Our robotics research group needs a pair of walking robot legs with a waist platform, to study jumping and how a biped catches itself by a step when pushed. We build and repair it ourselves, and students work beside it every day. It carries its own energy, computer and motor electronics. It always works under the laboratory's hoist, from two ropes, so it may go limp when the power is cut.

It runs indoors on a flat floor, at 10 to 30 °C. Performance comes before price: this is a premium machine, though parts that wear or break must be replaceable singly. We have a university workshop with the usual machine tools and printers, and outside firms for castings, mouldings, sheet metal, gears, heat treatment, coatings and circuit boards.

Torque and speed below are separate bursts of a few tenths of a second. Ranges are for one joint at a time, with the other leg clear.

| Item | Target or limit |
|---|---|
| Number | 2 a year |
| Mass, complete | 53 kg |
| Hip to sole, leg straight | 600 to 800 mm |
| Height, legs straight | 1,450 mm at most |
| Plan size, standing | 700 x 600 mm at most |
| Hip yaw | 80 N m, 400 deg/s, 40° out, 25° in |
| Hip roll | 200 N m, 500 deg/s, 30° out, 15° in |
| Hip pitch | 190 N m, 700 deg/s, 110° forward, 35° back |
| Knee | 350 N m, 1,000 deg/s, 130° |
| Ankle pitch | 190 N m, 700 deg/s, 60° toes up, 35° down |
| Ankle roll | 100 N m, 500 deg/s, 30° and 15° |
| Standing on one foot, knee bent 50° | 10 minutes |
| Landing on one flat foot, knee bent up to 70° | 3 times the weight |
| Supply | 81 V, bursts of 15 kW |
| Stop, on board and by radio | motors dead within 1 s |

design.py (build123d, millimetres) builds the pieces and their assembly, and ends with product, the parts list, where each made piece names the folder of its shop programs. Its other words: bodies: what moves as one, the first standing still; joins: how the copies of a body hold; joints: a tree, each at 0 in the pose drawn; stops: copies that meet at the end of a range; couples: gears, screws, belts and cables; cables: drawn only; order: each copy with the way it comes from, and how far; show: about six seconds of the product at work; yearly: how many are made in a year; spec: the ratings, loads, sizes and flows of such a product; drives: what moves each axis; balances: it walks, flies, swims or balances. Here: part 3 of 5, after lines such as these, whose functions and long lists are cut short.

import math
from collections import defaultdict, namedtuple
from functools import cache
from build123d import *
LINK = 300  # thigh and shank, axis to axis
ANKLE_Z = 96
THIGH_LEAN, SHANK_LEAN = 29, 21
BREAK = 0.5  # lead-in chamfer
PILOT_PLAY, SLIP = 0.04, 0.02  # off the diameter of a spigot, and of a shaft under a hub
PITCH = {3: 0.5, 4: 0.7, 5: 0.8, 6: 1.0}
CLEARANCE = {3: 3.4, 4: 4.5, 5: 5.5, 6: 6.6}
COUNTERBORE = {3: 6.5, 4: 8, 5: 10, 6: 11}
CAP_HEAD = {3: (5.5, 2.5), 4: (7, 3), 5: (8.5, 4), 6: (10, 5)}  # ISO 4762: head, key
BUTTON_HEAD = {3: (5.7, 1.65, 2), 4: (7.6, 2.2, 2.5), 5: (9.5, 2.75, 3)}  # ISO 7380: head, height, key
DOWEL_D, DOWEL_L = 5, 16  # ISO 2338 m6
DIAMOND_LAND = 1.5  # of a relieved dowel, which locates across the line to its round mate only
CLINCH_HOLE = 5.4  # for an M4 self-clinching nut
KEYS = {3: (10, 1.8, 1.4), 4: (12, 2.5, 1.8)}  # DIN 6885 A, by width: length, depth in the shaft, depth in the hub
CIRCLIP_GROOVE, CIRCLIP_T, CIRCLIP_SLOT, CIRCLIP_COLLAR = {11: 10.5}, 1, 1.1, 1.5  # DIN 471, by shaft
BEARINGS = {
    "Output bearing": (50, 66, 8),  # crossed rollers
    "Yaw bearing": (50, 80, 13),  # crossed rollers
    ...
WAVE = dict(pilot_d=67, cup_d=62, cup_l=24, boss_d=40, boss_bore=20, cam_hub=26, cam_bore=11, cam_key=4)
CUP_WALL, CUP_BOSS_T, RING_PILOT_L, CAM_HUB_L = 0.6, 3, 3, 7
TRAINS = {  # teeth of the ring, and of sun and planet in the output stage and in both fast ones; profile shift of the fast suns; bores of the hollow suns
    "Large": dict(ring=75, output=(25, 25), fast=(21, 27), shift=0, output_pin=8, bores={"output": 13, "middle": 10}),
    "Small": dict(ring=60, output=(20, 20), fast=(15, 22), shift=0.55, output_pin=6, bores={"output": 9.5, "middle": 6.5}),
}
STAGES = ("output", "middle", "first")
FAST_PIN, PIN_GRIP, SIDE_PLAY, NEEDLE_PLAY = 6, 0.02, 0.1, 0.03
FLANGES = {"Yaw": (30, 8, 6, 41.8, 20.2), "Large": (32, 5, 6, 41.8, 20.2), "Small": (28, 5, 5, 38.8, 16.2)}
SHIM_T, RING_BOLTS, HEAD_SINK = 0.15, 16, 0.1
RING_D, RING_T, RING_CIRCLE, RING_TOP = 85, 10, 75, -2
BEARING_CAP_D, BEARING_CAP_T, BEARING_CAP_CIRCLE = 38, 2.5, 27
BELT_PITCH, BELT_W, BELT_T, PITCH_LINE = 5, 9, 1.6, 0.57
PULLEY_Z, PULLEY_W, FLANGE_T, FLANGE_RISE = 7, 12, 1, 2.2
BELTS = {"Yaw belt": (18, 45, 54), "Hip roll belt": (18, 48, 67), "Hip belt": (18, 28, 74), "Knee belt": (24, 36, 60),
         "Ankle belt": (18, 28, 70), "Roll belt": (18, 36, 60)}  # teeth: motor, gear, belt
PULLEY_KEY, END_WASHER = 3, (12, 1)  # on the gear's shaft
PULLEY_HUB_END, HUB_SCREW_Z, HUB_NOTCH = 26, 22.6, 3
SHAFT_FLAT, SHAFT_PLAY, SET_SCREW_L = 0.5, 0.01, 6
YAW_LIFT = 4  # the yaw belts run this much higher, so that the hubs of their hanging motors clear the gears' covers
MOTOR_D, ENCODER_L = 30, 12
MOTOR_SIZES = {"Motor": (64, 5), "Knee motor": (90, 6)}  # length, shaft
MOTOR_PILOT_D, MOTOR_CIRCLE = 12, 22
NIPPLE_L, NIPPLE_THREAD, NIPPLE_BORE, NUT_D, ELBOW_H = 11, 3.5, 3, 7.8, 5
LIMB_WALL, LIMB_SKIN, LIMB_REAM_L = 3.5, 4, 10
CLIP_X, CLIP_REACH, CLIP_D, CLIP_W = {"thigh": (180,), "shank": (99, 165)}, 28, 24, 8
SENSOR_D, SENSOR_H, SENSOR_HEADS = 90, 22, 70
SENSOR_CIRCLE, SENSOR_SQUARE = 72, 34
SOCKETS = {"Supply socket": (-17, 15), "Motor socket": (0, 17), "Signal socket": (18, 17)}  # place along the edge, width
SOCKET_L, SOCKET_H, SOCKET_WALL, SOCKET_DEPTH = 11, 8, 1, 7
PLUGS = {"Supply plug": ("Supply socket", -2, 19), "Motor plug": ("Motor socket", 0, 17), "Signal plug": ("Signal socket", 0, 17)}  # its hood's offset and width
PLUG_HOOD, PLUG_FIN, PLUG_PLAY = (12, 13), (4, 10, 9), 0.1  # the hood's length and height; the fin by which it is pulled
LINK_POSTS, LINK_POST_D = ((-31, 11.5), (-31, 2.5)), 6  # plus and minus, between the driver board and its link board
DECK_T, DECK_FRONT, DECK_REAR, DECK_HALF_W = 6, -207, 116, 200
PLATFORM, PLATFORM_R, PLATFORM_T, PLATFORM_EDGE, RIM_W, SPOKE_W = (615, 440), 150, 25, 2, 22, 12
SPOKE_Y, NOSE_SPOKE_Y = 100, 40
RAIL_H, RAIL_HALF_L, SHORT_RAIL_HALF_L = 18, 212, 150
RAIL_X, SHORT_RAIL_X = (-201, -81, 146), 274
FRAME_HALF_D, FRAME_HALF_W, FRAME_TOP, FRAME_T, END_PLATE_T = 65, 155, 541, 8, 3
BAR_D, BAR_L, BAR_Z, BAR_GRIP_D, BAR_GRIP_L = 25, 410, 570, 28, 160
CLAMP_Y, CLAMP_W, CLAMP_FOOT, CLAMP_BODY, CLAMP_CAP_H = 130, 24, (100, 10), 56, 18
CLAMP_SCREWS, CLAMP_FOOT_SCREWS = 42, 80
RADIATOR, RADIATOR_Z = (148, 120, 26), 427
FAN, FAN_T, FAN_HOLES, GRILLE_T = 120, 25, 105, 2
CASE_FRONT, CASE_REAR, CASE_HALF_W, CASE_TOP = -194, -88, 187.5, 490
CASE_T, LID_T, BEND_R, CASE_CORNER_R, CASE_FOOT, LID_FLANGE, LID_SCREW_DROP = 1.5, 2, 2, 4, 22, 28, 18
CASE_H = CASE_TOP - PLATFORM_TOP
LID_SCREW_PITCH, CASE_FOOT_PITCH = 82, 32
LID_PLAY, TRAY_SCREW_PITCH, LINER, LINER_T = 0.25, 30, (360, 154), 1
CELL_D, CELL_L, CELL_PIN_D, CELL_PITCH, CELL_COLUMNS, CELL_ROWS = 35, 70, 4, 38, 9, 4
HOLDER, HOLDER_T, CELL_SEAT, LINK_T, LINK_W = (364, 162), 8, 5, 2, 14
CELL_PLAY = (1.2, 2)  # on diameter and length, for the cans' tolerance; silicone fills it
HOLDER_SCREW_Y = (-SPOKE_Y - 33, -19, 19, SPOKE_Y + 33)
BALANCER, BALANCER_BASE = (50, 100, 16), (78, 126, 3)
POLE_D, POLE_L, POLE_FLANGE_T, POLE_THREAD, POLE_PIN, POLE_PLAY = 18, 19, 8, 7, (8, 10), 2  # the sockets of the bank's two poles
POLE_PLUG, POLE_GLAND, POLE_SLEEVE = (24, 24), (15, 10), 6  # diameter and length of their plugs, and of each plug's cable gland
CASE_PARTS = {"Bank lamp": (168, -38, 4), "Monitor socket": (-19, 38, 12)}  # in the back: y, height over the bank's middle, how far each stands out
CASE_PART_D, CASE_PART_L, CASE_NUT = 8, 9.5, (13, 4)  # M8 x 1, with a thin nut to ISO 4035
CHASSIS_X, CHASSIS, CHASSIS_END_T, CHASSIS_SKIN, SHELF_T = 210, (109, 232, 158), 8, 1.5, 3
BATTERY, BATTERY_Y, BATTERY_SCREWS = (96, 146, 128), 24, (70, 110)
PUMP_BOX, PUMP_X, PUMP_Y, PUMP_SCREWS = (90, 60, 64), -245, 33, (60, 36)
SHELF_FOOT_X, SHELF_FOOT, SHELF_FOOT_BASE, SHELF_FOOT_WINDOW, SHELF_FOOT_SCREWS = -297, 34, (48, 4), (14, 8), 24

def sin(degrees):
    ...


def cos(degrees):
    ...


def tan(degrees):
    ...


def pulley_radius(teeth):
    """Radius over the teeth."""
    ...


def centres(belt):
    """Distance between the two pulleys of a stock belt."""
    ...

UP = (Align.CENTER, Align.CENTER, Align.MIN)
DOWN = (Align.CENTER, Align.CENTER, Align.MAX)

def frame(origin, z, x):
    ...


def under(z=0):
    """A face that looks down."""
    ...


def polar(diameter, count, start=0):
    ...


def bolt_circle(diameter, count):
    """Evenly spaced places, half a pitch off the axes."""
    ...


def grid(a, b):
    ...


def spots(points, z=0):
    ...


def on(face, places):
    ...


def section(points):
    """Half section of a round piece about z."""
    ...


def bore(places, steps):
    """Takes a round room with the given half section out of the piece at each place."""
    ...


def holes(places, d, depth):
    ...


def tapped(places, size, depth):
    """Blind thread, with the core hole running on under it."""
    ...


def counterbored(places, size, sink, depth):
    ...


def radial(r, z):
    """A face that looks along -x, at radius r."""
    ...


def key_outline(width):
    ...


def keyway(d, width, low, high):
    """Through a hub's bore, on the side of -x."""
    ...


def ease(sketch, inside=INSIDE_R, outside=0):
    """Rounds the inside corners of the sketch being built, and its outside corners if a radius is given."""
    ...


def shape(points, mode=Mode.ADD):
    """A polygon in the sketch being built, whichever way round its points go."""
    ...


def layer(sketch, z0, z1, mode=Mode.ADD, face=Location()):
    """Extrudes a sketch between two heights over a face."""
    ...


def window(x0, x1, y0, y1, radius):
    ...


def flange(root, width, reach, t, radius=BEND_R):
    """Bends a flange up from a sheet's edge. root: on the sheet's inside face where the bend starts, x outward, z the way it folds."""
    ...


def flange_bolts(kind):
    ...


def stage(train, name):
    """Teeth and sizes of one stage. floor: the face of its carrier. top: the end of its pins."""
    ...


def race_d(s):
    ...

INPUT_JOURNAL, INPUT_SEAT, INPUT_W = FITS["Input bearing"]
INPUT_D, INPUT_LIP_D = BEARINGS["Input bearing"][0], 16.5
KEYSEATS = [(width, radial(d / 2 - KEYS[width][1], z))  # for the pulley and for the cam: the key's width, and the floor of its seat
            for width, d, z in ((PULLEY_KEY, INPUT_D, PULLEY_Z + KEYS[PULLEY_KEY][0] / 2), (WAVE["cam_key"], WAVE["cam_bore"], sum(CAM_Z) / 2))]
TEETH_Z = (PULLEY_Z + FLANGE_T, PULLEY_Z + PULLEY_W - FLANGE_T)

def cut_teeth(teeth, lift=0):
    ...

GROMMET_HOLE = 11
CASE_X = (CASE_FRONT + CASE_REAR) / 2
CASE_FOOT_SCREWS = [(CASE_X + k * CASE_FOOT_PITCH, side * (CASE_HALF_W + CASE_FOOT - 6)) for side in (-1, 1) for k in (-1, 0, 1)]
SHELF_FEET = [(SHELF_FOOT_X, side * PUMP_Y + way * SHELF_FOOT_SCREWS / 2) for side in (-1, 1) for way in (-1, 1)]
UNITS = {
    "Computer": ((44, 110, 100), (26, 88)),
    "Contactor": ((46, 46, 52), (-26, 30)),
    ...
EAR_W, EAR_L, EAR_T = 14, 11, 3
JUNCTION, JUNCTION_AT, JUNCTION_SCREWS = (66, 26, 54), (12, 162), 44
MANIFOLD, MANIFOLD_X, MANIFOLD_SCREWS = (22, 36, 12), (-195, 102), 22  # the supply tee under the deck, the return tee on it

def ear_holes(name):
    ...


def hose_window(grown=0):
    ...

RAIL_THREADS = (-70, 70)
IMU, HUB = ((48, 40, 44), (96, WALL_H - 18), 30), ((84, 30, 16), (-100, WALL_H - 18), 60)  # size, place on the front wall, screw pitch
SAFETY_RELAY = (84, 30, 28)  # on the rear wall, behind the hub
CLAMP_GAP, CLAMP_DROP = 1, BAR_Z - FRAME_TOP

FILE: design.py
def make_bar_saddle():
    """Drawn lying, with its origin on the bar's axis."""
    with BuildPart() as saddle:
        with BuildSketch() as side:
            with Locations((0, -CLAMP_DROP)):
                Rectangle(*CLAMP_FOOT, align=(Align.CENTER, Align.MIN))
                Rectangle(CLAMP_BODY, CLAMP_DROP - CLAMP_GAP / 2, align=(Align.CENTER, Align.MIN))
            ease(side, 5.5)
            Circle(BAR_D / 2, mode=Mode.SUBTRACT)
        extrude(amount=CLAMP_W / 2, both=True)
        tapped([frame((way * CLAMP_SCREWS / 2, -CLAMP_GAP / 2, 0), (0, 1, 0), (1, 0, 0)) for way in (-1, 1)], 6, 13)
        holes([frame((way * CLAMP_FOOT_SCREWS / 2, CLAMP_FOOT[1] - CLAMP_DROP, 0), (0, 1, 0), (1, 0, 0)) for way in (-1, 1)], CLEARANCE[6], CLAMP_FOOT[1])
    return saddle.part


def make_bar_cap():
    with BuildPart() as cap:
        with BuildSketch() as side:
            with Locations((0, CLAMP_GAP / 2)):
                Rectangle(CLAMP_BODY, CLAMP_CAP_H, align=(Align.CENTER, Align.MIN))
            chamfer(side.vertices().group_by(Axis.Y)[-1], 1)
            Circle(BAR_D / 2, mode=Mode.SUBTRACT)
        extrude(amount=CLAMP_W / 2, both=True)
        counterbored([frame((way * CLAMP_SCREWS / 2, CLAMP_CAP_H + CLAMP_GAP / 2, 0), (0, 1, 0), (1, 0, 0)) for way in (-1, 1)], 6, 7, CLAMP_CAP_H)
    return cap.part


# ======================================================================== capacitor bank; its origin is the middle of its underside
CASE_HALF_D = (CASE_REAR - CASE_FRONT) / 2
LID_SCREW_Z = CASE_H - LID_SCREW_DROP
LID_SCREWS = [*(frame((-CASE_HALF_D, k * LID_SCREW_PITCH, LID_SCREW_Z), (-1, 0, 0), (0, 1, 0)) for k in range(-2, 3)),
              *(frame((0, side * CASE_HALF_W, LID_SCREW_Z), (0, side, 0), (1, 0, 0)) for side in (-1, 1))]
BACK_SCREWS = [frame((CASE_HALF_D, k * 2 * LID_SCREW_PITCH, LID_SCREW_Z), (1, 0, 0), (0, 1, 0)) for k in (-1, 0, 1)]
HOLDER_X = (CELL_L + CELL_PLAY[1]) / 2 - CELL_SEAT
BALANCER_SCREWS = (2 * HOLDER_X + HOLDER_T, 3 * CELL_PITCH)
BANK_Z = CASE_T + HOLDER[1] / 2
END_FOLD = ((1, 3), (0, 3), (0, 2), (1, 2), (1, 1), (0, 1), (0, 0), (1, 0))  # column and row of the string's first cells; its last ones mirror them
STRING = [*END_FOLD, *((column, CELL_ROWS - 1 - row if column % 2 else row) for column in range(2, CELL_COLUMNS - 2) for row in range(CELL_ROWS)),
          *((CELL_COLUMNS - 1 - column, row) for column, row in END_FOLD)]
CELLS = [((column - (CELL_COLUMNS - 1) / 2) * CELL_PITCH, (row - (CELL_ROWS - 1) / 2) * CELL_PITCH) for column, row in STRING]  # in series
POLES = [(y, z - math.copysign(CELL_PITCH / 2, z)) for y, z in (CELLS[0], CELLS[-1])]  # minus and plus, each half a pitch in from its end cell
POLE_SCREWS = [(way * CELL_PITCH / 2, 0) for way in (-1, 1)]  # between the cells
TRAY_SCREWS = grid(TRAY_SCREW_PITCH, 2 * SPOKE_Y)


def case_back(y, z):
    """A place on the outside of the back, measured from the bank's middle."""
    return frame((CASE_HALF_D, y, BANK_Z + z), (1, 0, 0), (0, 1, 0))


def make_capacitor_case():
    """Front and ends, with a foot on each end."""
    bend, foot_bend = CASE_CORNER_R + CASE_T, BEND_R + CASE_T
    with BuildPart() as case:
        with Locations((-CASE_HALF_D, 0, foot_bend)):
            Box(CASE_T, 2 * (CASE_HALF_W - bend), CASE_H - foot_bend, align=(Align.MIN, Align.CENTER, Align.MIN))
        for side in (-1, 1):
            root = frame((CASE_T - CASE_HALF_D, side * (CASE_HALF_W - bend), (CASE_H + foot_bend) / 2), (1, 0, 0), (0, side, 0))
            flange(root, CASE_H - foot_bend, 2 * CASE_HALF_D, CASE_T, CASE_CORNER_R)
            flange(frame((0, side * CASE_HALF_W, foot_bend), (0, side, 0), (0, 0, -1)), 2 * CASE_HALF_D - 18, CASE_FOOT + CASE_T, CASE_T)
        holes(LID_SCREWS, CLEARANCE[4], CASE_T)
        holes(spots([(x - CASE_X, y) for x, y in CASE_FOOT_SCREWS], CASE_T), CLEARANCE[4], CASE_T)
    return case.part


def make_capacitor_tray():
    """Floor and back"""
    width, start, bend = 2 * (CASE_HALF_W - CASE_T - 0.5), 6 - CASE_HALF_D, CASE_HALF_D - CASE_T - BEND_R
    with BuildPart() as tray:
        with Locations((start, 0, 0)):
            Box(bend - start, width, CASE_T, align=(Align.MIN, Align.CENTER, Align.MIN))
        flange(Pos(bend, 0, CASE_T), width, CASE_H, CASE_T)
        holes(BACK_SCREWS, CLEARANCE[4], CASE_T)
        holes([case_back(*pole) for pole in POLES], POLE_D + POLE_PLAY, CASE_T)
        holes([case_back(y, z) for y, z, _ in CASE_PARTS.values()], CASE_PART_D + 0.2, CASE_T)
        holes(spots([(way * (HOLDER_X + HOLDER_T / 2), y) for way in (-1, 1) for y in HOLDER_SCREW_Y], CASE_T), CLEARANCE[4], CASE_T)
        holes(on(Pos(0, 0, CASE_T), TRAY_SCREWS), CLINCH_HOLE, CASE_T)
    return tray.part


LINER_Z = 5 + LINER[1] / 2


def liner(openings=()):
    """Insulates a wall from the bare links"""
    with BuildPart() as sheet:
        with BuildSketch():
            RectangleRounded(*LINER, 4)
            for y, z, d in openings:
                with Locations((y, BANK_Z + z - LINER_Z)):
                    Circle(d / 2, mode=Mode.SUBTRACT)
        extrude(amount=LINER_T)
    return sheet.part


def make_front_liner():
    return liner()


def make_rear_liner():
    return liner([*((y, z, POLE_D + POLE_PLAY) for y, z in POLES), *((y, z, CASE_NUT[0] + 4) for y, z, _ in CASE_PARTS.values())])


def make_capacitor_lid():
    bend = BEND_R + LID_T
    half_d, half_w = CASE_HALF_D - CASE_T - bend, CASE_HALF_W - CASE_T - LID_PLAY - bend
    with BuildPart() as lid:
        with Locations((0, 0, CASE_H)):
            Box(2 * half_d, 2 * half_w, LID_T, align=DOWN)
        for way in (-1, 1):
            flange(frame((way * half_d, 0, CASE_H - LID_T), (0, 0, -1), (way, 0, 0)), 2 * half_w, LID_FLANGE, LID_T)
            flange(frame((0, way * half_w, CASE_H - LID_T), (0, 0, -1), (0, way, 0)), 2 * half_d, LID_FLANGE, LID_T)
        holes([place * Pos(0, 0, -CASE_T) for place in (*LID_SCREWS, *BACK_SCREWS)], CLINCH_HOLE, LID_T + LID_PLAY)
    return lid.part


def make_cell_holder():
    with BuildPart() as holder:
        layer(window(-HOLDER[0] / 2, HOLDER[0] / 2, -HOLDER[1] / 2, HOLDER[1] / 2, 4), 0, HOLDER_T)
        bore(spots(CELLS, HOLDER_T), [(CELL_D + CELL_PLAY[0], 0), (CELL_D + CELL_PLAY[0], -CELL_SEAT), (24, -CELL_SEAT), (24, -HOLDER_T)])
        tapped([frame((y, -HOLDER[1] / 2, HOLDER_T / 2), (0, -1, 0), (1, 0, 0)) for y in HOLDER_SCREW_Y], 4, 10)
        tapped([frame((way * BALANCER_SCREWS[1] / 2, HOLDER[1] / 2, HOLDER_T / 2), (0, 1, 0), (1, 0, 0)) for way in (-1, 1)], 4, 10.5)
        holes([place for y, z in POLES for place in on(Pos(-y, z, HOLDER_T), spots(POLE_SCREWS))], CLEARANCE[5], HOLDER_T)  # used in the rear holder, which is turned round
    return holder.part


def make_cell_link():
    with BuildPart() as link:
        with BuildSketch():
            SlotCenterToCenter(CELL_PITCH, LINK_W)
            with GridLocations(CELL_PITCH, 0, 2, 1):
                Circle(CELL_PIN_D / 2 + 0.1, mode=Mode.SUBTRACT)
        extrude(amount=LINK_T)
    return link.part


def make_end_bar():
    """Joins an end cell to its pole's socket. Two screws clamp it between that socket and the holder, so no pull reaches the cell"""
    pin = (0, CELL_PITCH / 2)
    with BuildPart() as bar:
        with BuildSketch():
            shape([*POLE_SCREWS, pin])
            offset(amount=LINK_W / 2)
            with Locations(*POLE_SCREWS):
                Circle(CLEARANCE[5] / 2, mode=Mode.SUBTRACT)
            with Locations(pin):
                Circle(CELL_PIN_D / 2 + 0.1, mode=Mode.SUBTRACT)
        extrude(amount=LINK_T)
    return bar.part


# ======================================================================== battery chassis, pump shelf, manifold
END_Y = (CHASSIS[1] - CHASSIS_END_T) / 2
CHASSIS_SCREW_Z, CHASSIS_SCREW_X = (14, CHASSIS[2] - 14), 36
PANEL_HOLES = {"Stop button": (-24, 112, 16), "Charge socket": (-24, 82, 16), "Stop lead": (-24, 54, GROMMET_HOLE), "Battery lead": (-24, 30, GROMMET_HOLE)}  # x, z, diameter
PANEL_T = 2


def make_chassis_end():
    """Drawn lying: x fore and aft, y up, its outer face on top."""
    width, _, height = CHASSIS
    middle = CHASSIS_END_T / 2
    with BuildPart() as end:
        Box(width, height, CHASSIS_END_T, align=(Align.CENTER, Align.MIN, Align.MIN))
        layer(window(11 - width / 2, width / 2 - 11, 11, height - 24, 5.5), PANEL_T, CHASSIS_END_T, Mode.SUBTRACT)
        for x, z, d in PANEL_HOLES.values():
            holes([Pos(x, z, PANEL_T)], d + 0.2 * (d > GROMMET_HOLE), PANEL_T)
        with BuildSketch():
            with Locations((20, 72)):
                with GridLocations(11, 52, 3, 2):
                    SlotOverall(44, 4.5, rotation=90)
        extrude(amount=PANEL_T, mode=Mode.SUBTRACT)
        holes(on(Pos(0, height - 12, CHASSIS_END_T), GridLocations(22, 0, 3, 1).local_locations), 7, CHASSIS_END_T)
        tapped([frame((way * width / 2, z, middle), (way, 0, 0), (0, 1, 0)) for way in (-1, 1) for z in CHASSIS_SCREW_Z], 3, 7.5)
        tapped([frame((way * CHASSIS_SCREW_X, z, middle), (0, up, 0), (1, 0, 0)) for way in (-1, 1) for z, up in ((0, -1), (height, 1))], 3, 7.5)
    return end.part


def make_chassis_side():
    with BuildPart() as side:
        with BuildSketch():
            Rectangle(CHASSIS[1], CHASSIS[2], align=(Align.CENTER, Align.MIN))
            with Locations(*[(y, z) for y in (-END_Y, END_Y) for z in CHASSIS_SCREW_Z]):
                Circle(CLEARANCE[3] / 2, mode=Mode.SUBTRACT)
            with Locations((0, CHASSIS[2] / 2)):
                with GridLocations(20, 20, 10, 6):
                    Circle(4, mode=Mode.SUBTRACT)
        extrude(amount=CHASSIS_SKIN)
    return side.part


def make_chassis_top():
    with BuildPart() as top:
        with BuildSketch():
            Rectangle(CHASSIS[0] + 2 * CHASSIS_SKIN, CHASSIS[1])
            with Locations(*grid(2 * CHASSIS_SCREW_X, 2 * END_Y)):
                Circle(CLEARANCE[3] / 2, mode=Mode.SUBTRACT)
        extrude(amount=CHASSIS_SKIN)
    return top.part


CHASSIS_FEET = (SHORT_RAIL_X - RAIL_X[2], 2 * RAIL_THREADS[1])


def make_battery_tray():
    with BuildPart() as tray:
        with BuildSketch():
            RectangleRounded(CHASSIS_FEET[0] + SPOKE_W, CHASSIS[1] + 4, 3)
            RectangleRounded(50, 170, 10, mode=Mode.SUBTRACT)
            with Locations(*grid(*CHASSIS_FEET), *on(Pos(0, BATTERY_Y), grid(*BATTERY_SCREWS))):
                Circle(CLEARANCE[4] / 2, mode=Mode.SUBTRACT)
            with Locations(*grid(2 * CHASSIS_SCREW_X, 2 * END_Y)):
                Circle(CLEARANCE[3] / 2, mode=Mode.SUBTRACT)
        extrude(amount=SHELF_T)
    return tray.part


SHELF_SCREWS = [(RAIL_X[0], y) for y in RAIL_THREADS]


def make_pump_shelf():
    with BuildPart() as shelf:
        with BuildSketch() as plate:
            add(window(PUMP_X - PUMP_BOX[0] / 2, RAIL_X[0] + 5, -PUMP_Y - PUMP_BOX[1] / 2 - 3, PUMP_Y + PUMP_BOX[1] / 2 + 3, 3))
            with Locations((SHELF_FOOT_X + 6, -PUMP_Y), (SHELF_FOOT_X + 6, PUMP_Y)):
                RectangleRounded(2 * SPOKE_W, SHELF_FOOT, 3)
            with Locations((RAIL_X[0] - 1, 0)):
                RectangleRounded(SPOKE_W, 2 * RAIL_THREADS[1] + SPOKE_W, 3)
            with Locations(*SHELF_SCREWS, *SHELF_FEET, *[place for side in (-1, 1) for place in on(Pos(PUMP_X, side * PUMP_Y), grid(*PUMP_SCREWS))]):
                Circle(CLEARANCE[4] / 2, mode=Mode.SUBTRACT)
        extrude(amount=SHELF_T)
    return shelf.part


def make_shelf_foot():
    """Stands on the rim under the shelf's front edge; drawn lying on its side."""
    with BuildPart() as foot:
        with BuildSketch() as side:
            Rectangle(*SHELF_FOOT_BASE, align=(Align.CENTER, Align.MIN))
            Rectangle(SHELF_FOOT, RAIL_H, align=(Align.CENTER, Align.MIN))
            ease(side, 3)
            with Locations((0, RAIL_H / 2)):
                RectangleRounded(*SHELF_FOOT_WINDOW, 2, mode=Mode.SUBTRACT)
        extrude(amount=FRAME_T)
        holes([frame((way * SHELF_FOOT_SCREWS / 2, RAIL_H, FRAME_T / 2), (0, 1, 0), (1, 0, 0)) for way in (-1, 1)], CLEARANCE[4], RAIL_H)
    return foot.part


MANIFOLD_TAP = 8
MANIFOLD_PORTS = [*(frame((-4, way * MANIFOLD[1] / 2, MANIFOLD[2] / 2), (0, way, 0), (1, 0, 0)) for way in (-1, 1)), Pos(-4, 0, MANIFOLD[2])]


def make_manifold():
    """A tee for the coolant"""
    core = 5 - PITCH[5]
    with BuildPart() as block:
        Box(*MANIFOLD, align=UP)
        bore(MANIFOLD_PORTS[:2], [(5, 0), (5, -MANIFOLD_TAP), (core, -MANIFOLD_TAP), (core, -MANIFOLD[1] / 2)])
        tapped(MANIFOLD_PORTS[2:], 5, MANIFOLD_TAP)
        holes(spots([(6, way * MANIFOLD_SCREWS / 2) for way in (-1, 1)], MANIFOLD[2]), CLEARANCE[3], MANIFOLD[2])
    return block.part


# ======================================================================== bought parts
def thread(d, start, end, male=False, pitch=None):
    return {"male": male, "d": d, "pitch": pitch or PITCH[d], "from": tuple(start), "to": tuple(end)}


def threads(places, d, depth):
    return [thread(d, place.position, (place * Pos(0, 0, -depth)).position) for place in places]


def key_socket(top, across, depth):
    with BuildSketch(mode=Mode.PRIVATE) as hexagon:
        RegularPolygon(across / 2, 6, major_radius=False)
    layer(hexagon.sketch, top - depth, top, Mode.SUBTRACT)


def make_cap_screw(d, length):
    head, key = CAP_HEAD[d]
    with BuildPart() as screw:
        revolve(section([(0, -length), (d, -length, 0.12 * d), (d, 0), (head, 0), (head, d, 0.1 * d), (0, d)]), Axis.Z)
        key_socket(d, key, 0.55 * d)
    return screw.part


def make_button_screw(d, length):
    head, height, key = BUTTON_HEAD[d]
    with BuildPart() as screw:
        revolve(section([(0, -length), (d, -length, 0.12 * d), (d, 0), (head, 0), (head, 0.15 * height), (0.9 * head, 0.4 * height), (1.25 * key, height), (0, height)]), Axis.Z)
        key_socket(height, key, 0.6 * height)
    return screw.part


def make_flat_screw(d, length):
    with BuildPart() as screw:
        revolve(section([(0, -length), (d, -length, 0.1 * d), (d, -0.62 * d), (2.24 * d, 0), (0, 0)]), Axis.Z)
        key_socket(0, {3: 2, 4: 2.5, 5: 3, 6: 4}[d], 0.44 * d)
    return screw.part


def make_set_screw(d, length):
    with BuildPart() as screw:
        revolve(section([(0, -length), (d, -length, 0.12 * d), (d, 0), (0, 0)]), Axis.Z)
        key_socket(0, d / 2, 0.65 * d)
    return screw.part


END_SCREW_L = 10


def make_end_screw():
    """Button head with a captive washer; z = 0 is the washer's underside."""
    washer, thickness = END_WASHER
    with BuildPart() as screw:
        with Locations((0, 0, thickness)):
            add(make_button_screw(4, END_SCREW_L))
        Cylinder(washer / 2, thickness, align=UP)
    return screw.part


def make_dowel(puller=0, relieved=False):
    """puller: the thread in its end, by which it is drawn out of a blind hole. relieved: its free half is a diamond, with its lands toward y."""
    with BuildPart() as pin:
        revolve(section([(0, 0), (DOWEL_D, 0, BREAK), (DOWEL_D, DOWEL_L, BREAK), (0, DOWEL_L)]), Axis.Z)
        if puller:
            holes([Pos(0, 0, DOWEL_L)], puller, 2 * puller)
        if relieved:
            reach = DOWEL_D / 2 + DIAMOND_LAND / 2 * tan(60)
            with BuildSketch(Plane.XY.offset(DOWEL_L / 2)):
                Circle(DOWEL_D)
                shape([(0, -reach), (reach * tan(30), 0), (0, reach), (-reach * tan(30), 0)], Mode.SUBTRACT)
            extrude(amount=DOWEL_L / 2, mode=Mode.SUBTRACT)
    return pin.part


def make_key(width):
    with BuildPart() as key:
        layer(key_outline(width), 0, width)
    return key.part


def make_circlip(shaft):
    r = CIRCLIP_GROOVE[shaft] / 2
    with BuildPart() as clip:
        with BuildSketch():
            with Locations((-0.35, 0)):
                Circle(r + 1.4)
            with Locations((r + 1.4, -1.9), (r + 1.4, 1.9)):
                Circle(1.5)
                Circle(0.6, mode=Mode.SUBTRACT)
            Circle(r, mode=Mode.SUBTRACT)
            Rectangle(2 * r, 1, align=(Align.MIN, Align.CENTER), mode=Mode.SUBTRACT)
        extrude(amount=CIRCLIP_T)
    return clip.part


def make_shim(kind):
    """A hub's bore or a spigot centres it."""
    _, _, size, outside, hole = FLANGES[kind]
    with BuildPart() as shim:
        with BuildSketch():
            Circle(outside / 2)
            Circle(hole / 2, mode=Mode.SUBTRACT)
            with Locations(*flange_bolts(kind)):
                Circle(CLEARANCE[size] / 2, mode=Mode.SUBTRACT)
        extrude(amount=SHIM_T)
    return shim.part


def pin_name(s):
    return f"Planet pin {s.pin}x{s.pin_l}"


def make_planet_pin(s):
    with BuildPart() as pin:
        revolve(section([(0, 0), (s.pin, 0, BREAK), (s.pin, s.pin_l, 0.3), (0, s.pin_l)]), Axis.Z)
    return pin.part


def needles_name(s):
    return f"Needle bearing {s.pin}x{s.pin + 2 * s.needle:g}x{s.width}"


def make_needles(s):
    inside, outside, length = race_d(s) - 2 * s.needle, race_d(s), s.width - 2 * SIDE_PLAY
    with BuildPart() as needles:
        revolve(section([(inside, 0, 0.3), (outside, 0, 0.3), (outside, length, 0.3), (inside, length, 0.3)]), Axis.Z)
    return needles.part


def make_clinch_nut():
    with BuildPart() as nut:
        revolve(section([(4, -0.9), (CLINCH_HOLE, -0.9), (CLINCH_HOLE, 0), (7.9, 0), (7.9, 2), (4, 2)]), Axis.Z)
    return nut.part


def make_inner_ring(bearing):
    d, outside, width = BEARINGS[bearing]
    race = d + 0.32 * (outside - d)
    with BuildPart() as ring:
        revolve(section([(d, 0, 0.3), (race, 0), (race, width), (d, width, 0.3)]), Axis.Z)
    return ring.part


def make_outer_ring(bearing):
    """With its rolling elements and seals."""
    d, outside, width = BEARINGS[bearing]
    race, rim = d + 0.32 * (outside - d) + 0.1, outside - 0.3 * (outside - d)
    with BuildPart() as ring:
        revolve(section([(race, 0.3), (rim, 0.3), (rim, 0), (outside, 0, 0.3), (outside, width, 0.3), (rim, width), (rim, width - 0.3), (race, width - 0.3)]), Axis.Z)
    return ring.part


def make_flexspline():
    """The thin cup; z = 0 is the face of its boss."""
    g = WAVE
    top, inside = g["cup_l"] + RING_T - 0.5, g["cup_d"] - 2 * CUP_WALL
    with BuildPart() as cup:
        revolve(section([(g["boss_bore"], 0, 0.3), (g["boss_d"], 0), (g["boss_d"], 1), (g["cup_d"], 1, 0.8), (g["cup_d"], g["cup_l"]), (g["cup_d"] + 1, g["cup_l"]),
                         (g["cup_d"] + 1, top), (inside, top), (inside, 1 + CUP_WALL, 0.5), (g["boss_d"], 1 + CUP_WALL), (g["boss_d"], CUP_BOSS_T), (g["boss_bore"], CUP_BOSS_T)]), Axis.Z)
        holes(on(Pos(0, 0, CUP_BOSS_T), flange_bolts("Yaw")), CLEARANCE[6], CUP_BOSS_T)
    return cup.part


def make_circular_spline():
    """The rigid ring; z = 0 is its seat."""
    g = WAVE
    with BuildPart() as ring:
        revolve(section([(g["cup_d"] + 1.1, 0), (g["cup_d"] + 1.6, -RING_PILOT_L), (g["pilot_d"], -RING_PILOT_L), (g["pilot_d"], 0), (RING_D - 0.02, 0, 0.4),
                         (RING_D - 0.02, RING_T, 0.4), (g["cup_d"] + 1.1, RING_T)]), Axis.Z)
        holes(on(Pos(0, 0, RING_T), bolt_circle(RING_CIRCLE, RING_BOLTS)), CLEARANCE[4], RING_T)
    return ring.part


def make_wave_generator():
    """The cam with its thin ball bearing; z = 0 is level with the rigid ring's seat."""
    g = WAVE
    rim, top = g["cup_d"] - 2 * CUP_WALL - 0.1, RING_T - 0.5
    with BuildPart() as cam:
        revolve(section([(g["cam_bore"], -CAM_HUB_L, 0.3), (g["cam_hub"], -CAM_HUB_L, 0.5), (g["cam_hub"], 2), (rim - 16, 2), (rim - 16, 0.5), (rim - 12, 0.5), (rim - 12, 1.5), (rim - 3, 1.5),
                         (rim - 3, 0.5), (rim, 0.5, 0.3), (rim, top, 0.3), (rim - 3, top), (rim - 3, top - 1), (rim - 12, top - 1), (rim - 12, top), (g["cam_bore"], top, 0.3)]), Axis.Z)
        keyway(g["cam_bore"], g["cam_key"], -CAM_HUB_L, top)
    return cam.part


def make_gear_pulley(teeth, head=0, yaw=False):
    """HTD 5M with one flange and a keyway; its neck stands on the input bearing's inner ring. The yaw pulley has the inner flange, and a longer neck."""
    lift = YAW_LIFT * yaw
    d, foot, top, (low, high) = 2 * pulley_radius(teeth), head + INPUT_W, PULLEY_Z + PULLEY_W, (z + lift for z in TEETH_Z)
    rim, hub = d + 2 * FLANGE_RISE, END_WASHER[0] + 3
    wheel = ([(15.6, low - FLANGE_T), (rim, low - FLANGE_T), (rim, low), (d, low), (d, high)] if yaw else
             [(15.6, low), (d, low), (d, high), (rim, high), (rim, top), (d - 6, top), (d - 8, high)])
    with BuildPart() as pulley:
        revolve(section([(INPUT_D, foot, 0.2), (12.6, foot), (12.6, foot + 0.5), (15.6, foot + 1.5), *wheel, (hub + 1, high), (hub, top), (INPUT_D, top, 0.2)]), Axis.Z)
        cut_teeth(teeth, lift)
        keyway(INPUT_D, PULLEY_KEY, foot, top)
    return pulley.part


def make_belt(belt):
    """The gear's pulley is at the origin, the motor's along +x. Its teeth are left off"""
    small, large = (pulley_radius(teeth) for teeth in BELTS[belt][:2])
    span = centres(belt)
    lean = math.degrees(math.acos((large - small) / span))
    with BuildPart() as band:
        with BuildSketch():
            for grow, mode in ((BELT_T, Mode.ADD), (0, Mode.SUBTRACT)):
                a, b = large + grow, small + grow
                with BuildLine():
                    back = ThreePointArc((a * cos(lean), a * sin(lean)), (-a, 0), (a * cos(lean), -a * sin(lean)))
                    front = ThreePointArc((span + b * cos(lean), -b * sin(lean)), (span + b, 0), (span + b * cos(lean), b * sin(lean)))
                    Line(back @ 1, front @ 0)
                    Line(front @ 1, back @ 0)
                make_face(mode=mode)
        extrude(amount=BELT_W)
    return band.part


def make_motor_stator(kind):
    """z = 0 is its front face."""
    (length, shaft), pilot = MOTOR_SIZES[kind], MOTOR_PILOT_D - SLIP
    with BuildPart() as stator:
        revolve(section([(shaft + 0.06, 1.5), (pilot, 1.5, 0.3), (pilot, 0), (MOTOR_D, 0, 0.8), (MOTOR_D, -length), (shaft + 0.06, -length),
                         (shaft + 0.06, 7 - length), (15, 7 - length), (15, -9), (shaft + 0.06, -9)]), Axis.Z)
        holes(polar(MOTOR_CIRCLE, 3), 3, 6)
    return stator.part


def shaft_flat(kind):
    return radial(MOTOR_SIZES[kind][1] / 2 - SHAFT_FLAT, HUB_SCREW_Z)


def make_motor_rotor(kind):
    length, shaft = MOTOR_SIZES[kind][0], MOTOR_SIZES[kind][1] - SHAFT_PLAY
    with BuildPart() as rotor:
        revolve(section([(0, -length - 4), (shaft, -length - 4), (shaft, 7.1 - length), (14, 7.1 - length), (14, -9.1), (shaft, -9.1),
                         (shaft, PULLEY_HUB_END, 0.3), (0, PULLEY_HUB_END)]), Axis.Z)
        with Locations(shaft_flat(kind)):
            Box(2 * (PULLEY_HUB_END - HUB_SCREW_Z), shaft, shaft, align=UP, mode=Mode.SUBTRACT)
    return rotor.part


MOTOR_SOCKET_X = 6.5


def motor_sockets(kind):
    """Faces of the two keyed sockets: on the encoder's back, or on its side where the other leg is too near."""
    tail = -MOTOR_SIZES[kind][0] - ENCODER_L
    if kind == "Knee motor":
        return [frame((way * MOTOR_SOCKET_X, -MOTOR_D / 2 - 2, tail + ENCODER_L / 2), (0, -1, 0), (1, 0, 0)) for way in (-1, 1)]
    return [Pos(way * MOTOR_SOCKET_X, 0) * under(tail) for way in (-1, 1)]


def make_motor_encoder(kind):
    length, sideways = MOTOR_SIZES[kind][0], kind == "Knee motor"
    tail = -length - ENCODER_L + 3 * (not sideways)
    with BuildPart() as encoder:
        revolve(section([(0, tail), (MOTOR_D, tail, 1), (MOTOR_D, -length), (7, -length), (7, -length - 5), (0, -length - 5)]), Axis.Z)
        with Locations(*motor_sockets(kind)):
            Box(*((8, 9, 8) if sideways else (8, 14, 3)), align=DOWN)
    return encoder.part


def make_o_ring():
    with BuildPart() as ring:
        Torus(MOTOR_D / 2 + 0.75, 0.75)
    return ring.part


def hose_tail(place):
    """A barb for a 6 x 4 hose, with the union nut that clamps the hose on it."""
    tail = section([(NIPPLE_BORE, 3), (6.5, 3), (6.5, 4), (NUT_D, 4, 0.4), (NUT_D, NIPPLE_L, 0.4), (6.1, NIPPLE_L), (6.1, 5), (4, 5),
                    (4, NIPPLE_L - 3), (4.8, NIPPLE_L - 3), (3.6, NIPPLE_L), (NIPPLE_BORE, NIPPLE_L)])
    add(Solid.revolve(tail, 360, Axis.Z).moved(place))


def hexagon(across, low, high):
    with BuildSketch(mode=Mode.PRIVATE) as outline:
        RegularPolygon(across / 2, 6, major_radius=False)
    layer(outline.sketch, low, high)


def make_nipple():
    """M5; z = 0 is its sealing face."""
    with BuildPart() as nipple:
        revolve(section([(0, -NIPPLE_THREAD), (5, -NIPPLE_THREAD, 0.4), (5, 0), (0, 0)]), Axis.Z)
        hexagon(7, 0, 3)
        holes([Pos(0, 0, 3)], NIPPLE_BORE, 3 + NIPPLE_THREAD)
        hose_tail(Location())
    return nipple.part


ELBOW_OUT = frame((1.5, 0, ELBOW_H), (1, 0, 0), (0, 0, 1))


def make_elbow():
    """A banjo on a hollow M5 screw; the hose leaves along x."""
    with BuildPart() as elbow:
        revolve(section([(0, -NIPPLE_THREAD), (5, -NIPPLE_THREAD, 0.4), (5, 0), (NUT_D, 0), (NUT_D, 2 * ELBOW_H - 1), (0, 2 * ELBOW_H - 1)]), Axis.Z)
        hexagon(7, 2 * ELBOW_H - 1, NIPPLE_L)
        with Locations(ELBOW_OUT):
            Cylinder(3.25, 3, align=UP)
        hose_tail(ELBOW_OUT)
        holes([Pos(0, 0, ELBOW_H + 2)], NIPPLE_BORE, ELBOW_H + 2 + NIPPLE_THREAD)
        holes([ELBOW_OUT * Pos(0, 0, 3)], NIPPLE_BORE, 4.5)
    return elbow.part


PILLAR_THREAD = 6


def make_pillar(length, stud):
    """Hexagon spacer M3, threaded inside at its top and outside at its foot."""
    with BuildPart() as pillar:
        hexagon(5.5, 0, length)
        Cylinder(1.5, stud, align=DOWN)
        holes([Pos(0, 0, length)], 3, PILLAR_THREAD)
    return pillar.part


def make_link_post():
    with BuildPart() as post:
        Cylinder(LINK_POST_D / 2, SOCKET_H, align=UP)
        holes([Pos(0, 0, SOCKET_H)], 3, PILLAR_THREAD)
    return post.part


def make_cable_clip():
    """A loop on a threaded stand-off; the leads run through it along x."""
    with BuildPart() as clip:
        with BuildSketch():
            RegularPolygon(3.4, 6, major_radius=False)
        extrude(amount=CLIP_REACH - CLIP_D / 2 - 0.3)
        Cylinder(2, LIMB_SKIN, align=DOWN)
        with BuildSketch(Plane.YZ):
            with Locations((0, CLIP_REACH)):
                Circle(CLIP_D / 2 + 1.5)
                Circle(CLIP_D / 2, mode=Mode.SUBTRACT)
        extrude(amount=CLIP_W / 2, both=True)
    return clip.part


def socket_section(name, inset=0):
    """One cut corner keys it."""
    with BuildSketch(Plane.XZ, mode=Mode.PRIVATE) as face:
        with Locations((0, SOCKET_H / 2)):
            Rectangle(SOCKETS[name][1] - 2 * inset, SOCKET_H - 2 * inset)
        chamfer(face.vertices().group_by(Axis.Y)[-1].sort_by(Axis.X)[0], 2 - inset * tan(30))
    return face.sketch


def make_socket(name):
    """Its mouth is at the boards' edge, y = 0, and looks toward -y."""
    with BuildPart() as socket:
        extrude(socket_section(name), -SOCKET_L)
        extrude(socket_section(name, SOCKET_WALL), -SOCKET_DEPTH, mode=Mode.SUBTRACT)
    return socket.part


def make_plug(name):
    """As it sits in its socket. The hood stands outside the boards and grips the leads; two fingers pull it by its fin."""
    (socket, shift, width), (length, height) = PLUGS[name], PLUG_HOOD
    with BuildPart() as plug:
        with Locations((shift, -length / 2, SOCKET_H / 2)):
            Box(width, length, height)
        chamfer(plug.edges().filter_by(Axis.Y), 1)
        with Locations((shift, -length, (SOCKET_H + height) / 2)):
            Box(*PLUG_FIN, align=(Align.CENTER, Align.MIN, Align.MIN))
        extrude(socket_section(socket, SOCKET_WALL + PLUG_PLAY / 2), PLUG_PLAY - SOCKET_DEPTH)
    return plug.part

SENSOR_TOP, SENSOR_FOOT = on(Pos(0, 0, SENSOR_H), grid(SENSOR_SQUARE, SENSOR_SQUARE)), on(under(), polar(SENSOR_CIRCLE, 6))


def make_force_sensor():
    with BuildPart() as sensor:
        revolve(section([(0, 0), (SENSOR_D, 0, 0.5), (SENSOR_D, SENSOR_H - 4, 1), (SENSOR_D - 10, SENSOR_H - 4), (SENSOR_D - 10, SENSOR_H, 0.5), (0, SENSOR_H)]), Axis.Z)
        holes(SENSOR_TOP, 6, 10)
        holes(SENSOR_FOOT, 5, 11)
        heads = on(Pos(0, 0, SENSOR_H), bolt_circle(SENSOR_HEADS, 12))  # the sunk screws of its top flange
        holes(heads, COUNTERBORE[3], 3.5)
        add([make_cap_screw(3, 1).moved(place * Pos(0, 0, -3.5)) for place in heads])
    return sensor.part


def make_cell():
    with BuildPart() as cell:
        half, pin = CELL_L / 2, HOLDER_X + HOLDER_T + LINK_T + 1
        revolve(section([(0, -pin), (CELL_PIN_D, -pin), (CELL_PIN_D, -half), (CELL_D, -half, 1), (CELL_D, half, 1), (CELL_PIN_D, half), (CELL_PIN_D, pin), (0, pin)]), Axis.Z)
    return cell.part


POLE_FOOT = on(under(), spots(POLE_SCREWS))


def make_bank_socket():
    """A shrouded contact on an insulated flange; z = 0 is its contact face."""
    with BuildPart() as socket:
        with BuildSketch():
            SlotCenterToCenter(CELL_PITCH, LINK_W)
        extrude(amount=POLE_FLANGE_T)
        revolve(section([(0, 0), (POLE_D, 0), (POLE_D, POLE_L, BREAK), (0, POLE_L)]), Axis.Z)
        holes([Pos(0, 0, POLE_L)], *POLE_PIN)
        holes(POLE_FOOT, 5, POLE_THREAD)
    return socket.part


def make_bank_plug():
    """With its latch and the gland that grips the lead; z = 0 is the socket's mouth."""
    (d, length), (gland, gland_l), pin, sleeve = POLE_PLUG, POLE_GLAND, POLE_PIN[0] - PLUG_PLAY, POLE_D + PLUG_PLAY
    with BuildPart() as plug:
        revolve(section([(0, 1 - POLE_PIN[1]), (pin, 1 - POLE_PIN[1], BREAK), (pin, 0), (sleeve, 0), (sleeve, -POLE_SLEEVE, BREAK), (d, -POLE_SLEEVE), (d, length, 2), (0, length)]), Axis.Z)
        hexagon(gland, length, length + gland_l)
        with Locations((0, d / 2, 0)):
            Box(8, 5, 2 * POLE_SLEEVE)
    return plug.part


def make_case_part(name):
    """A lamp, or a socket with its plug, for an 8 mm panel hole; z = 0 is the panel's face."""
    with BuildPart() as part:
        revolve(section([(0, -CASE_PART_L), (CASE_PART_D, -CASE_PART_L, BREAK), (CASE_PART_D, 0), (CASE_PART_D + 3, 0), (CASE_PART_D + 3, CASE_PARTS[name][2], 1.5),
                         (0, CASE_PARTS[name][2])]), Axis.Z)
    return part.part


PELVIS_GROOVE, PELVIS_GROMMET_Y, HOSE_GROOVE = 7, 135.3, 5  # the groove takes the leaning wall


def make_grommet(sheet, hole=GROMMET_HOLE):
    with BuildPart() as grommet:
        revolve(section([(hole - 3, 1.5), (hole + 3, 1.5, 0.7), (hole + 3, 0), (hole, 0), (hole, -sheet), (hole + 1.4, -sheet), (hole - 1, -sheet - 1.5), (hole - 3, -sheet - 1.5)]), Axis.Z)
    return grommet.part


def make_edge_trim():
    """A length of rubber channel, pushed round the edge of a window in the deck"""
    with BuildPart() as trim:
        for grown, low, high in ((2.5, DECK_T, DECK_T + 1.5), (0, 0, DECK_T), (0.7, -1.5, 0)):
            layer(hose_window(grown), low, high)
        layer(hose_window(-1.5), -1.5, DECK_T + 1.5, Mode.SUBTRACT)
    return trim.part


def box_feet(pitch):
    """Where a boxed unit is screwed on, from below."""
    return on(under(), grid(*pitch) if all(pitch) else spots([(way * pitch[0] / 2, way * pitch[1] / 2) for way in (-1, 1)]))


# Keyed sockets on the bought boxes: the side, the place on it, the lead's diameter
PORTS = {
    "Junction box": {"feed": ("+x", 0, 38, 9), "hub": ("+x", 0, 18, 3.5), "stack supply": ("-x", 0, 42, 8), "stack bus": ("-x", 0, 24, 3.5),
                     "thigh": ("+z", -20, 0, 8), "thigh bus": ("+z", -4, 0, 3.5), "shank": ("+z", 18, 0, 10)},
    "Main fuse": {"in": ("+z", 0, 14, 7), "tap": ("+z", 0, 0, 4), "out": ("+z", 0, -14, 7)},
    "Contactor": {"in": ("+z", 0, 14, 7), "out": ("+z", 0, -14, 7), "coil": ("+z", 14, 0, 3.5),
                  "bank side": ("-y", -8, 46, 6), "bus side": ("-y", 8, 46, 6)},
    "Precharge unit": {"bank side": ("+z", -8, -6, 6), "bus side": ("+z", 8, -6, 6), "relay": ("+z", 0, -16, 3.5)},
    "Safety relay": {"supply": ("-y", -33, 12, 3.5), "button": ("-y", -17, 12, 3.5), "coil": ("-y", -1, 12, 3.5), "precharge": ("-y", 15, 12, 3.5),
                     "monitor": ("-y", 31, 12, 3), "enable": ("-x", 0, 12, 3.5)},
    "Bus block": {"plus": ("+z", -7, 19, 7), "minus": ("+z", -7, -19, 7), "right": ("+z", 6, 7, 9), "left": ("+z", 6, -8, 9), "charge": ("-y", 9, 18, 4)},
    "Charger": {"battery": ("-y", 30, 20, 6), "converter": ("-y", 10, 20, 4), "plus": ("-y", -12, 20, 4), "minus": ("-y", -30, 20, 4), "monitor": ("+y", -16, 22, 3)},
    "Converter": {"in": ("+x", -16, 8, 4), "computer": ("+x", 0, 8, 4), "stop": ("+x", 16, 8, 3.5)},
    "Computer": {"supply": ("+y", -11, 40, 4), "hub": ("+z", 0, -30, 3.5), "pump": ("+y", -11, 20, 3.5),
                 "left fan": ("-y", -11, 84, 3), "right fan": ("+y", 11, 40, 3)},
    "Inertial unit": {"bus": ("+z", -10, 0, 5)},
    "Network hub": {"inertial": ("-x", 0, 8, 5), "computer": ("-y", -22, 8, 3.5), "right": ("-y", 0, 8, 3.5), "left": ("-y", 22, 8, 3.5), "enable": ("+x", 0, 8, 3.5)},
    "Battery": {"out": ("-y", *PANEL_HOLES["Battery lead"][:2], 6), "charge": ("-y", *PANEL_HOLES["Charge socket"][:2], 4)},
    "Balancer": {"front": ("-y", -10, 9, 3), "rear": ("+y", 10, 9, 3), "monitor": ("-y", 19, 9, 3), "lamp": ("+y", 19, 9, 3)},
    "Pump": {"lead": ("+y", 8, 46, 3.5)},
}
BOXES = {**{name: words[0] for name, words in UNITS.items()}, "Junction box": JUNCTION, "Inertial unit": IMU[0], "Network hub": HUB[0], "Battery": BATTERY,
         "Safety relay": SAFETY_RELAY, "Pump": PUMP_BOX, "Reservoir": PUMP_BOX, "Balancer": BALANCER}
PLUG_L = 5


def port_face(name, port):
    (side, u, v, _), (length, width, height) = PORTS[name][port], BOXES[name]
    way = int(side[0] + "1")
    return {"x": frame((way * length / 2, u, v), (way, 0, 0), (0, 0, 1)), "y": frame((u, way * width / 2, v), (0, way, 0), (0, 0, 1)), "z": Pos(u, v, height)}[side[1]]


def boxed(name, pitch, radius=2):
    length, width, height = BOXES[name]
    layer(window(-length / 2, length / 2, -width / 2, width / 2, radius), 0, height)
    if pitch:
        holes(box_feet(pitch), 4, 9)
    for port, (*_, d) in PORTS.get(name, {}).items():
        with BuildSketch(mode=Mode.PRIVATE) as plug:
            Circle(d / 2 + 1.5)
            Rectangle(d / 2 + 2.5, 2, align=(Align.MIN, Align.CENTER))
        layer(plug.sketch, -1, PLUG_L, face=port_face(name, port))


def make_unit(name):
    """A bought unit of the deck in its case"""
    size = UNITS[name][0]
    with BuildPart() as unit:
        boxed(name, None, 14 if name == "Contactor" else 2)
        layer(window(-EAR_W / 2, EAR_W / 2, -size[1] / 2 - EAR_L, size[1] / 2 + EAR_L, 3), 0, EAR_T)
        holes(spots(ear_holes(name), EAR_T), CLEARANCE[4], EAR_T)
        if name == "Charger":  # the lamp that burns while the bank is charged
            with Locations(frame((20, -size[1] / 2, 8), (0, -1, 0), (1, 0, 0))):
                Cylinder(2.5, 3, align=UP)
        if name in ("Charger", "Converter"):  # cooling ribs
            with Locations((0, 0, size[2])):
                with GridLocations(8, 0, size[0] // 8 - 1, 1):
                    Box(4, size[1], 5, align=DOWN, mode=Mode.SUBTRACT)
    return unit.part


def make_junction_box():
    with BuildPart() as box:
        boxed("Junction box", (JUNCTION_SCREWS, 0))
    return box.part


def make_inertial_unit():
    size, _, pitch = IMU
    with BuildPart() as unit:
        boxed("Inertial unit", (pitch, 0))
        with Locations((10, 0, size[2])):
            Cylinder(7, 3, align=UP)
        layer(window(size[0] / 2 - 4, size[0] / 2 + 12, -size[1] / 2, 0, 2), 0, size[2] - 12)  # its connector housing
    return unit.part


def make_safety_relay():
    """With the receiver of the radio stop, and its stub aerial."""
    with BuildPart() as unit:
        boxed("Safety relay", (HUB[2], 0))
        with Locations(frame((30, SAFETY_RELAY[1] / 2, SAFETY_RELAY[2] / 2), (0, 1, 0), (1, 0, 0))):
            Cylinder(3, 10, align=UP)
    return unit.part


def make_network_hub():
    size, _, pitch = HUB
    with BuildPart() as hub:
        boxed("Network hub", (pitch, 0))
        with Locations((0, 4, size[2])):
            with GridLocations(16, 0, 4, 1):
                Box(10, 8, 4, align=DOWN, mode=Mode.SUBTRACT)
    return hub.part


def make_battery():
    with BuildPart() as pack:
        boxed("Battery", BATTERY_SCREWS, 5)
        for name, d, length in (("Stop button", 14, 10), ("Charge socket", 8, 4)):  # on/off button and gauge, behind the far panel's two holes
            x, z, _ = PANEL_HOLES[name]
            with Locations(frame((-x, BATTERY[1] / 2, z), (0, 1, 0), (1, 0, 0))):
                Cylinder(d / 2, length, align=UP)
    return pack.part


def make_balancer():
    """Watches and levels the cells; its base also ties the two holders together"""
    length, width, thickness = BALANCER_BASE
    with BuildPart() as unit:
        boxed("Balancer", None)
        layer(window(-length / 2, length / 2, -width / 2, width / 2, 2), 0, thickness)
        holes(on(Pos(0, 0, thickness), grid(*BALANCER_SCREWS)), CLEARANCE[4], thickness)
    return unit.part


PUMP_PORTS = ((-14, 18), (28, 18))  # x, z of the two hose tails on the outer side
TAIL_L = 18


def pump_box(name, side):
    length, width, height = PUMP_BOX
    boxed(name, PUMP_SCREWS, 3)
    layer(window(7 - length / 2, 12, 7 - width / 2, width / 2 - 7, 2), height - 1.5, height, Mode.SUBTRACT)
    for x, z in PUMP_PORTS:
        port, neck = frame((x, side * width / 2, z), (0, side, 0), (1, 0, 0)), TAIL_L - NIPPLE_L
        boss = section([(NIPPLE_BORE, 0), (15, 0), (15, neck, 1), (10, neck), (10, neck + 3), (NIPPLE_BORE, neck + 3)])
        add(Solid.revolve(boss, 360, Axis.Z).moved(port))
        hose_tail(port * Pos(0, 0, neck))


def make_reservoir():
    with BuildPart() as tank:
        pump_box("Reservoir", -1)
        front = frame((-PUMP_BOX[0] / 2, 0, PUMP_BOX[2] / 2), (-1, 0, 0), (0, 1, 0))
        layer(window(-23, 23, -25, 25, 2), -1, 0, Mode.SUBTRACT, front)
        holes([front * Pos(0, -10)], 12, 2.5)  # level glass
        with Locations((28, 0, PUMP_BOX[2])):  # sealed plug over its air cushion
            Cylinder(10, 2, align=DOWN, mode=Mode.SUBTRACT)
            Cylinder(9.5, 2, align=DOWN)
            Box(16, 2, 1.5, align=DOWN, mode=Mode.SUBTRACT)
    return tank.part


def make_pump():
    with BuildPart() as pump:
        pump_box("Pump", 1)
        bore([frame((-PUMP_BOX[0] / 2, 0, 36), (-1, 0, 0), (0, 1, 0))], [(30, 0), (26, -2), (14, -2), (14, -4)])
    return pump.part


RADIATOR_BACK, RADIATOR_FRONT = (on(face, grid(FAN_HOLES, FAN_HOLES)) for face in (under(), Pos(0, 0, RADIATOR[2])))
RADIATOR_PORT_X = RADIATOR[0] / 2 - 5


def make_radiator():
    """Flat tubes between two tanks, with a hose tail under each tank. It is the loop's highest point: one tank has the filler, the other a bleed plug."""
    width, height, depth = RADIATOR
    with BuildPart() as radiator:
        layer(window(-width / 2, width / 2, -height / 2, height / 2, 3), 0, depth)
        with GridLocations(0, 8, 1, 12):
            Box(FAN - 8, 5.5, depth, align=UP, mode=Mode.SUBTRACT)
        for way in (-1, 1):
            port, plug = (frame((way * RADIATOR_PORT_X, end * height / 2, depth / 2), (0, end, 0), (1, 0, 0)) for end in (-1, 1))
            with Locations(port, plug):
                Cylinder(4.5, 3, align=UP)
            hose_tail(port)
            with Locations(plug * Pos(0, 0, 3)):
                Box(1.2, 9, 1.5, align=DOWN, mode=Mode.SUBTRACT)
        holes([*RADIATOR_BACK, *RADIATOR_FRONT], 4, 9)
    return radiator.part


def make_fan():
    with BuildPart() as fan:
        layer(window(-FAN / 2, FAN / 2, -FAN / 2, FAN / 2, 5), 0, FAN_T)
        holes([Pos(0, 0, FAN_T)], FAN - 6, FAN_T)
        Cylinder(21, FAN_T - 3, align=UP)
        with PolarLocations(0, 2, 45, 180):
            Box(FAN, 4, 2, align=UP)
        with Locations((0, 0, FAN_T / 2)):
            with PolarLocations(36, 7):
                Box(34, 26, 1.2, rotation=(32, 0, 0))
        holes(on(Pos(0, 0, FAN_T), grid(FAN_HOLES, FAN_HOLES)), CLEARANCE[4], FAN_T)
    return fan.part


PANEL_PART_L = 18


def make_panel_part(head):
    """A button or a socket for a 16 mm panel hole; z = 0 is the panel's face."""
    with BuildPart() as part:
        revolve(section([(0, -PANEL_PART_L), (13, -PANEL_PART_L), (13, -10), (16, -10, 0.5), (16, 0), (20, 0), (20, 4), (14, 4), (14, 8), (head, 8), (head, 16, 2), (0, 16)]), Axis.Z)
    return part.part


def make_nut(d, across, height):
    with BuildPart() as nut:
        hexagon(across, 0, height)
        holes([Pos(0, 0, height)], d, height)
    return nut.part


# ======================================================================== where each copy goes, and in which order
PLACES, BODIES = defaultdict(list), defaultdict(list)
JOINS, JOINTS, STOPS, COUPLES, DRIVES = [], [], [], [], []
SIDES = {"left": -1, "right": 1}

KNEE_AT = Vector(-LINK * sin(SHANK_LEAN), 0, ANKLE_Z + LINK * cos(SHANK_LEAN))
HIP_AT = KNEE_AT + Vector(LINK * sin(THIGH_LEAN), 0, LINK * cos(THIGH_LEAN))
TRUNK = Pos(HIP_AT)

# Each axis: its range from the straight leg, rated and peak torque in N m, speed in degrees a second.
# The 64 mm motor gives 0.4 N m for good (14.5 A, 105 W, winding 35 K over the coolant); the knee's 90 mm motor gives 0.63 N m (22.5 A, 165 W).
# Both give 3.4 N m in a burst and turn 25,000 rpm at most. A belt and a planetary gear pass on 85%, a belt and the yaw's strain wave gear 70%.
# Peak torque and top speed are separate limits, for a few tenths of a second in a jump or a catching step.
# Each driver's current limit is set on a torque gauge, and the controller yields on landing by the foot's force sensor.
# The controller brakes the knee before it is straight; the stop lies beyond that, and is met only in a fault.
# The controller keeps the limits that depend on other axes. The legs are 160 mm apart, so inward yaw and roll need the other leg out of the way.
# With the thigh raised the hip rolls 28 degrees at a pitch of 75, 19 at 90 and 13 at 105; right up, its belt lies in the block's slot and it doesn't roll.
# The raised thigh yaws inward 15 degrees at a pitch of 105 and 3 at 115, and 2 either way at 125.
# With the toes up the ankle rolls 30 degrees at a pitch of 55, 18 either way at 65 and 10 at 75.
# Past 130 degrees the knee needs the toes up, as in a squat, or the two roll drives meet.
AXES = {
    "hip yaw": ((-30, 45), 56, 80, 400),
    "hip roll": ((-20, 35), 76, 200, 500),
    "hip pitch": ((-42, 125), 52, 190, 700),
    "knee": ((0, 150), 67, 350, 1000),
    "ankle pitch": ((-42, 75), 52, 190, 700),
    "ankle roll": ((-35, 20), 57, 100, 500),
}
POSE = {"hip pitch": THIGH_LEAN, "knee": THIGH_LEAN + SHANK_LEAN, "ankle pitch": SHANK_LEAN}


def up(place, way=1):
    return tuple(round(way * v, 6) for v in Plane(place).z_dir)


def put(piece, place, body):
    PLACES[piece].append(place)
    BODIES[body].append(f"{piece}-{len(PLACES[piece])}")
    return BODIES[body][-1]


def step(copies, way, travel=80):
    return {"put": [copies] if isinstance(copies, str) else list(copies), "from": way, "travel": travel}


def first(copy):
    return {"put": [copy]}


def group(name, steps, way, travel=120):
    return [{"group": name, "steps": steps}, step("@" + name, way, travel)]


def fasten(kind, d, length, places, body):
    """Screws are set with medium thread locker; those of the gears are class 12.9."""
    return step([put(f"{kind} screw M{d}x{length}", place, body) for place in places], up(places[0]), length + 25)


def dowels(places, body, host, kind="Dowel"):
    pins = [put(kind, place, body) for place in places]
    JOINS.extend([pin, host, "press"] for pin in pins)
    return step(pins, up(places[0]), 40)


def nipples(places, body, kind="Nipple"):
    return [step(put(kind, place, body), up(place), 14) for place in places]


def key(seat, place, body):
    width, floor = seat
    return step(put(f"Key {width}", place * floor, body), up(place * floor), 8)


def pulley_key(place, body):
    """Slid down the shaft into the bearing cap's bore, then pushed into its seat."""
    width, floor = KEYSEATS[0]
    lift = Vector(up(place * floor)) * (KEYS[width][1] + 0.1)
    return {"put": [put(f"Key {width}", place * floor, body)], "path": [tuple(lift), tuple(Vector(up(place)) * 20)]}


def bearing(kind, place, seat, seat_body, shaft, shaft_body):
    """Both rings of a bearing, pressed into their seat and onto their shaft. Without a seat, the outer ring floats."""
    rings = [put(f"{kind} outer ring", place, seat_body), put(f"{kind} inner ring", place, shaft_body)]
    JOINS.extend([ring, host, "press"] for ring, host in zip(rings, (seat, shaft)) if host)
    return rings


def bearing_cap(face, body):
    return [step(put("Bearing cap", face, body), up(face), 20), fasten("Flat", 3, 8, on(face * Pos(0, 0, BEARING_CAP_T), polar(BEARING_CAP_CIRCLE, 3)), body)]


def axis(leg, name, on_body, moves, place, way):
    (low, high), _, _, _ = AXES[name]
    drawn = POSE.get(name, 0)
    JOINTS.append({"name": f"{leg} {name}", "type": "hinge", "on": on_body, "moves": moves, "at": tuple(place.position), "axis": way, "range": [low - drawn, high - drawn]})
    return way


def spindle(name, body, place):
    JOINTS.append({"name": name, "type": "hinge", "on": body, "moves": name, "at": tuple(place.position), "axis": up(place)})


def planet_pins(s, carrier, place, body):
    pins = [put(pin_name(s), spot, body) for spot in on(place * Pos(0, 0, s.top - s.pin_l), polar(s.orbit, s.count))]
    JOINS.extend([pin, carrier, "press"] for pin in pins)
    return step(pins, up(place), 20)


def sun_angle(train, name, carrier):
    """How far a stage's sun is turned from the ring gear, if the output carrier is turned so far."""
    for s in (stage(train, each) for each in STAGES[:STAGES.index(name) + 1]):
        carrier = (carrier * (s.sun + TRAINS[train]["ring"]) + 180 * (s.planet + 1)) % 360 / s.sun
    return carrier


def angle_from(place, other):
    x = Plane(place.inverse() * other).x_dir
    return math.degrees(math.atan2(x.Y, x.X))
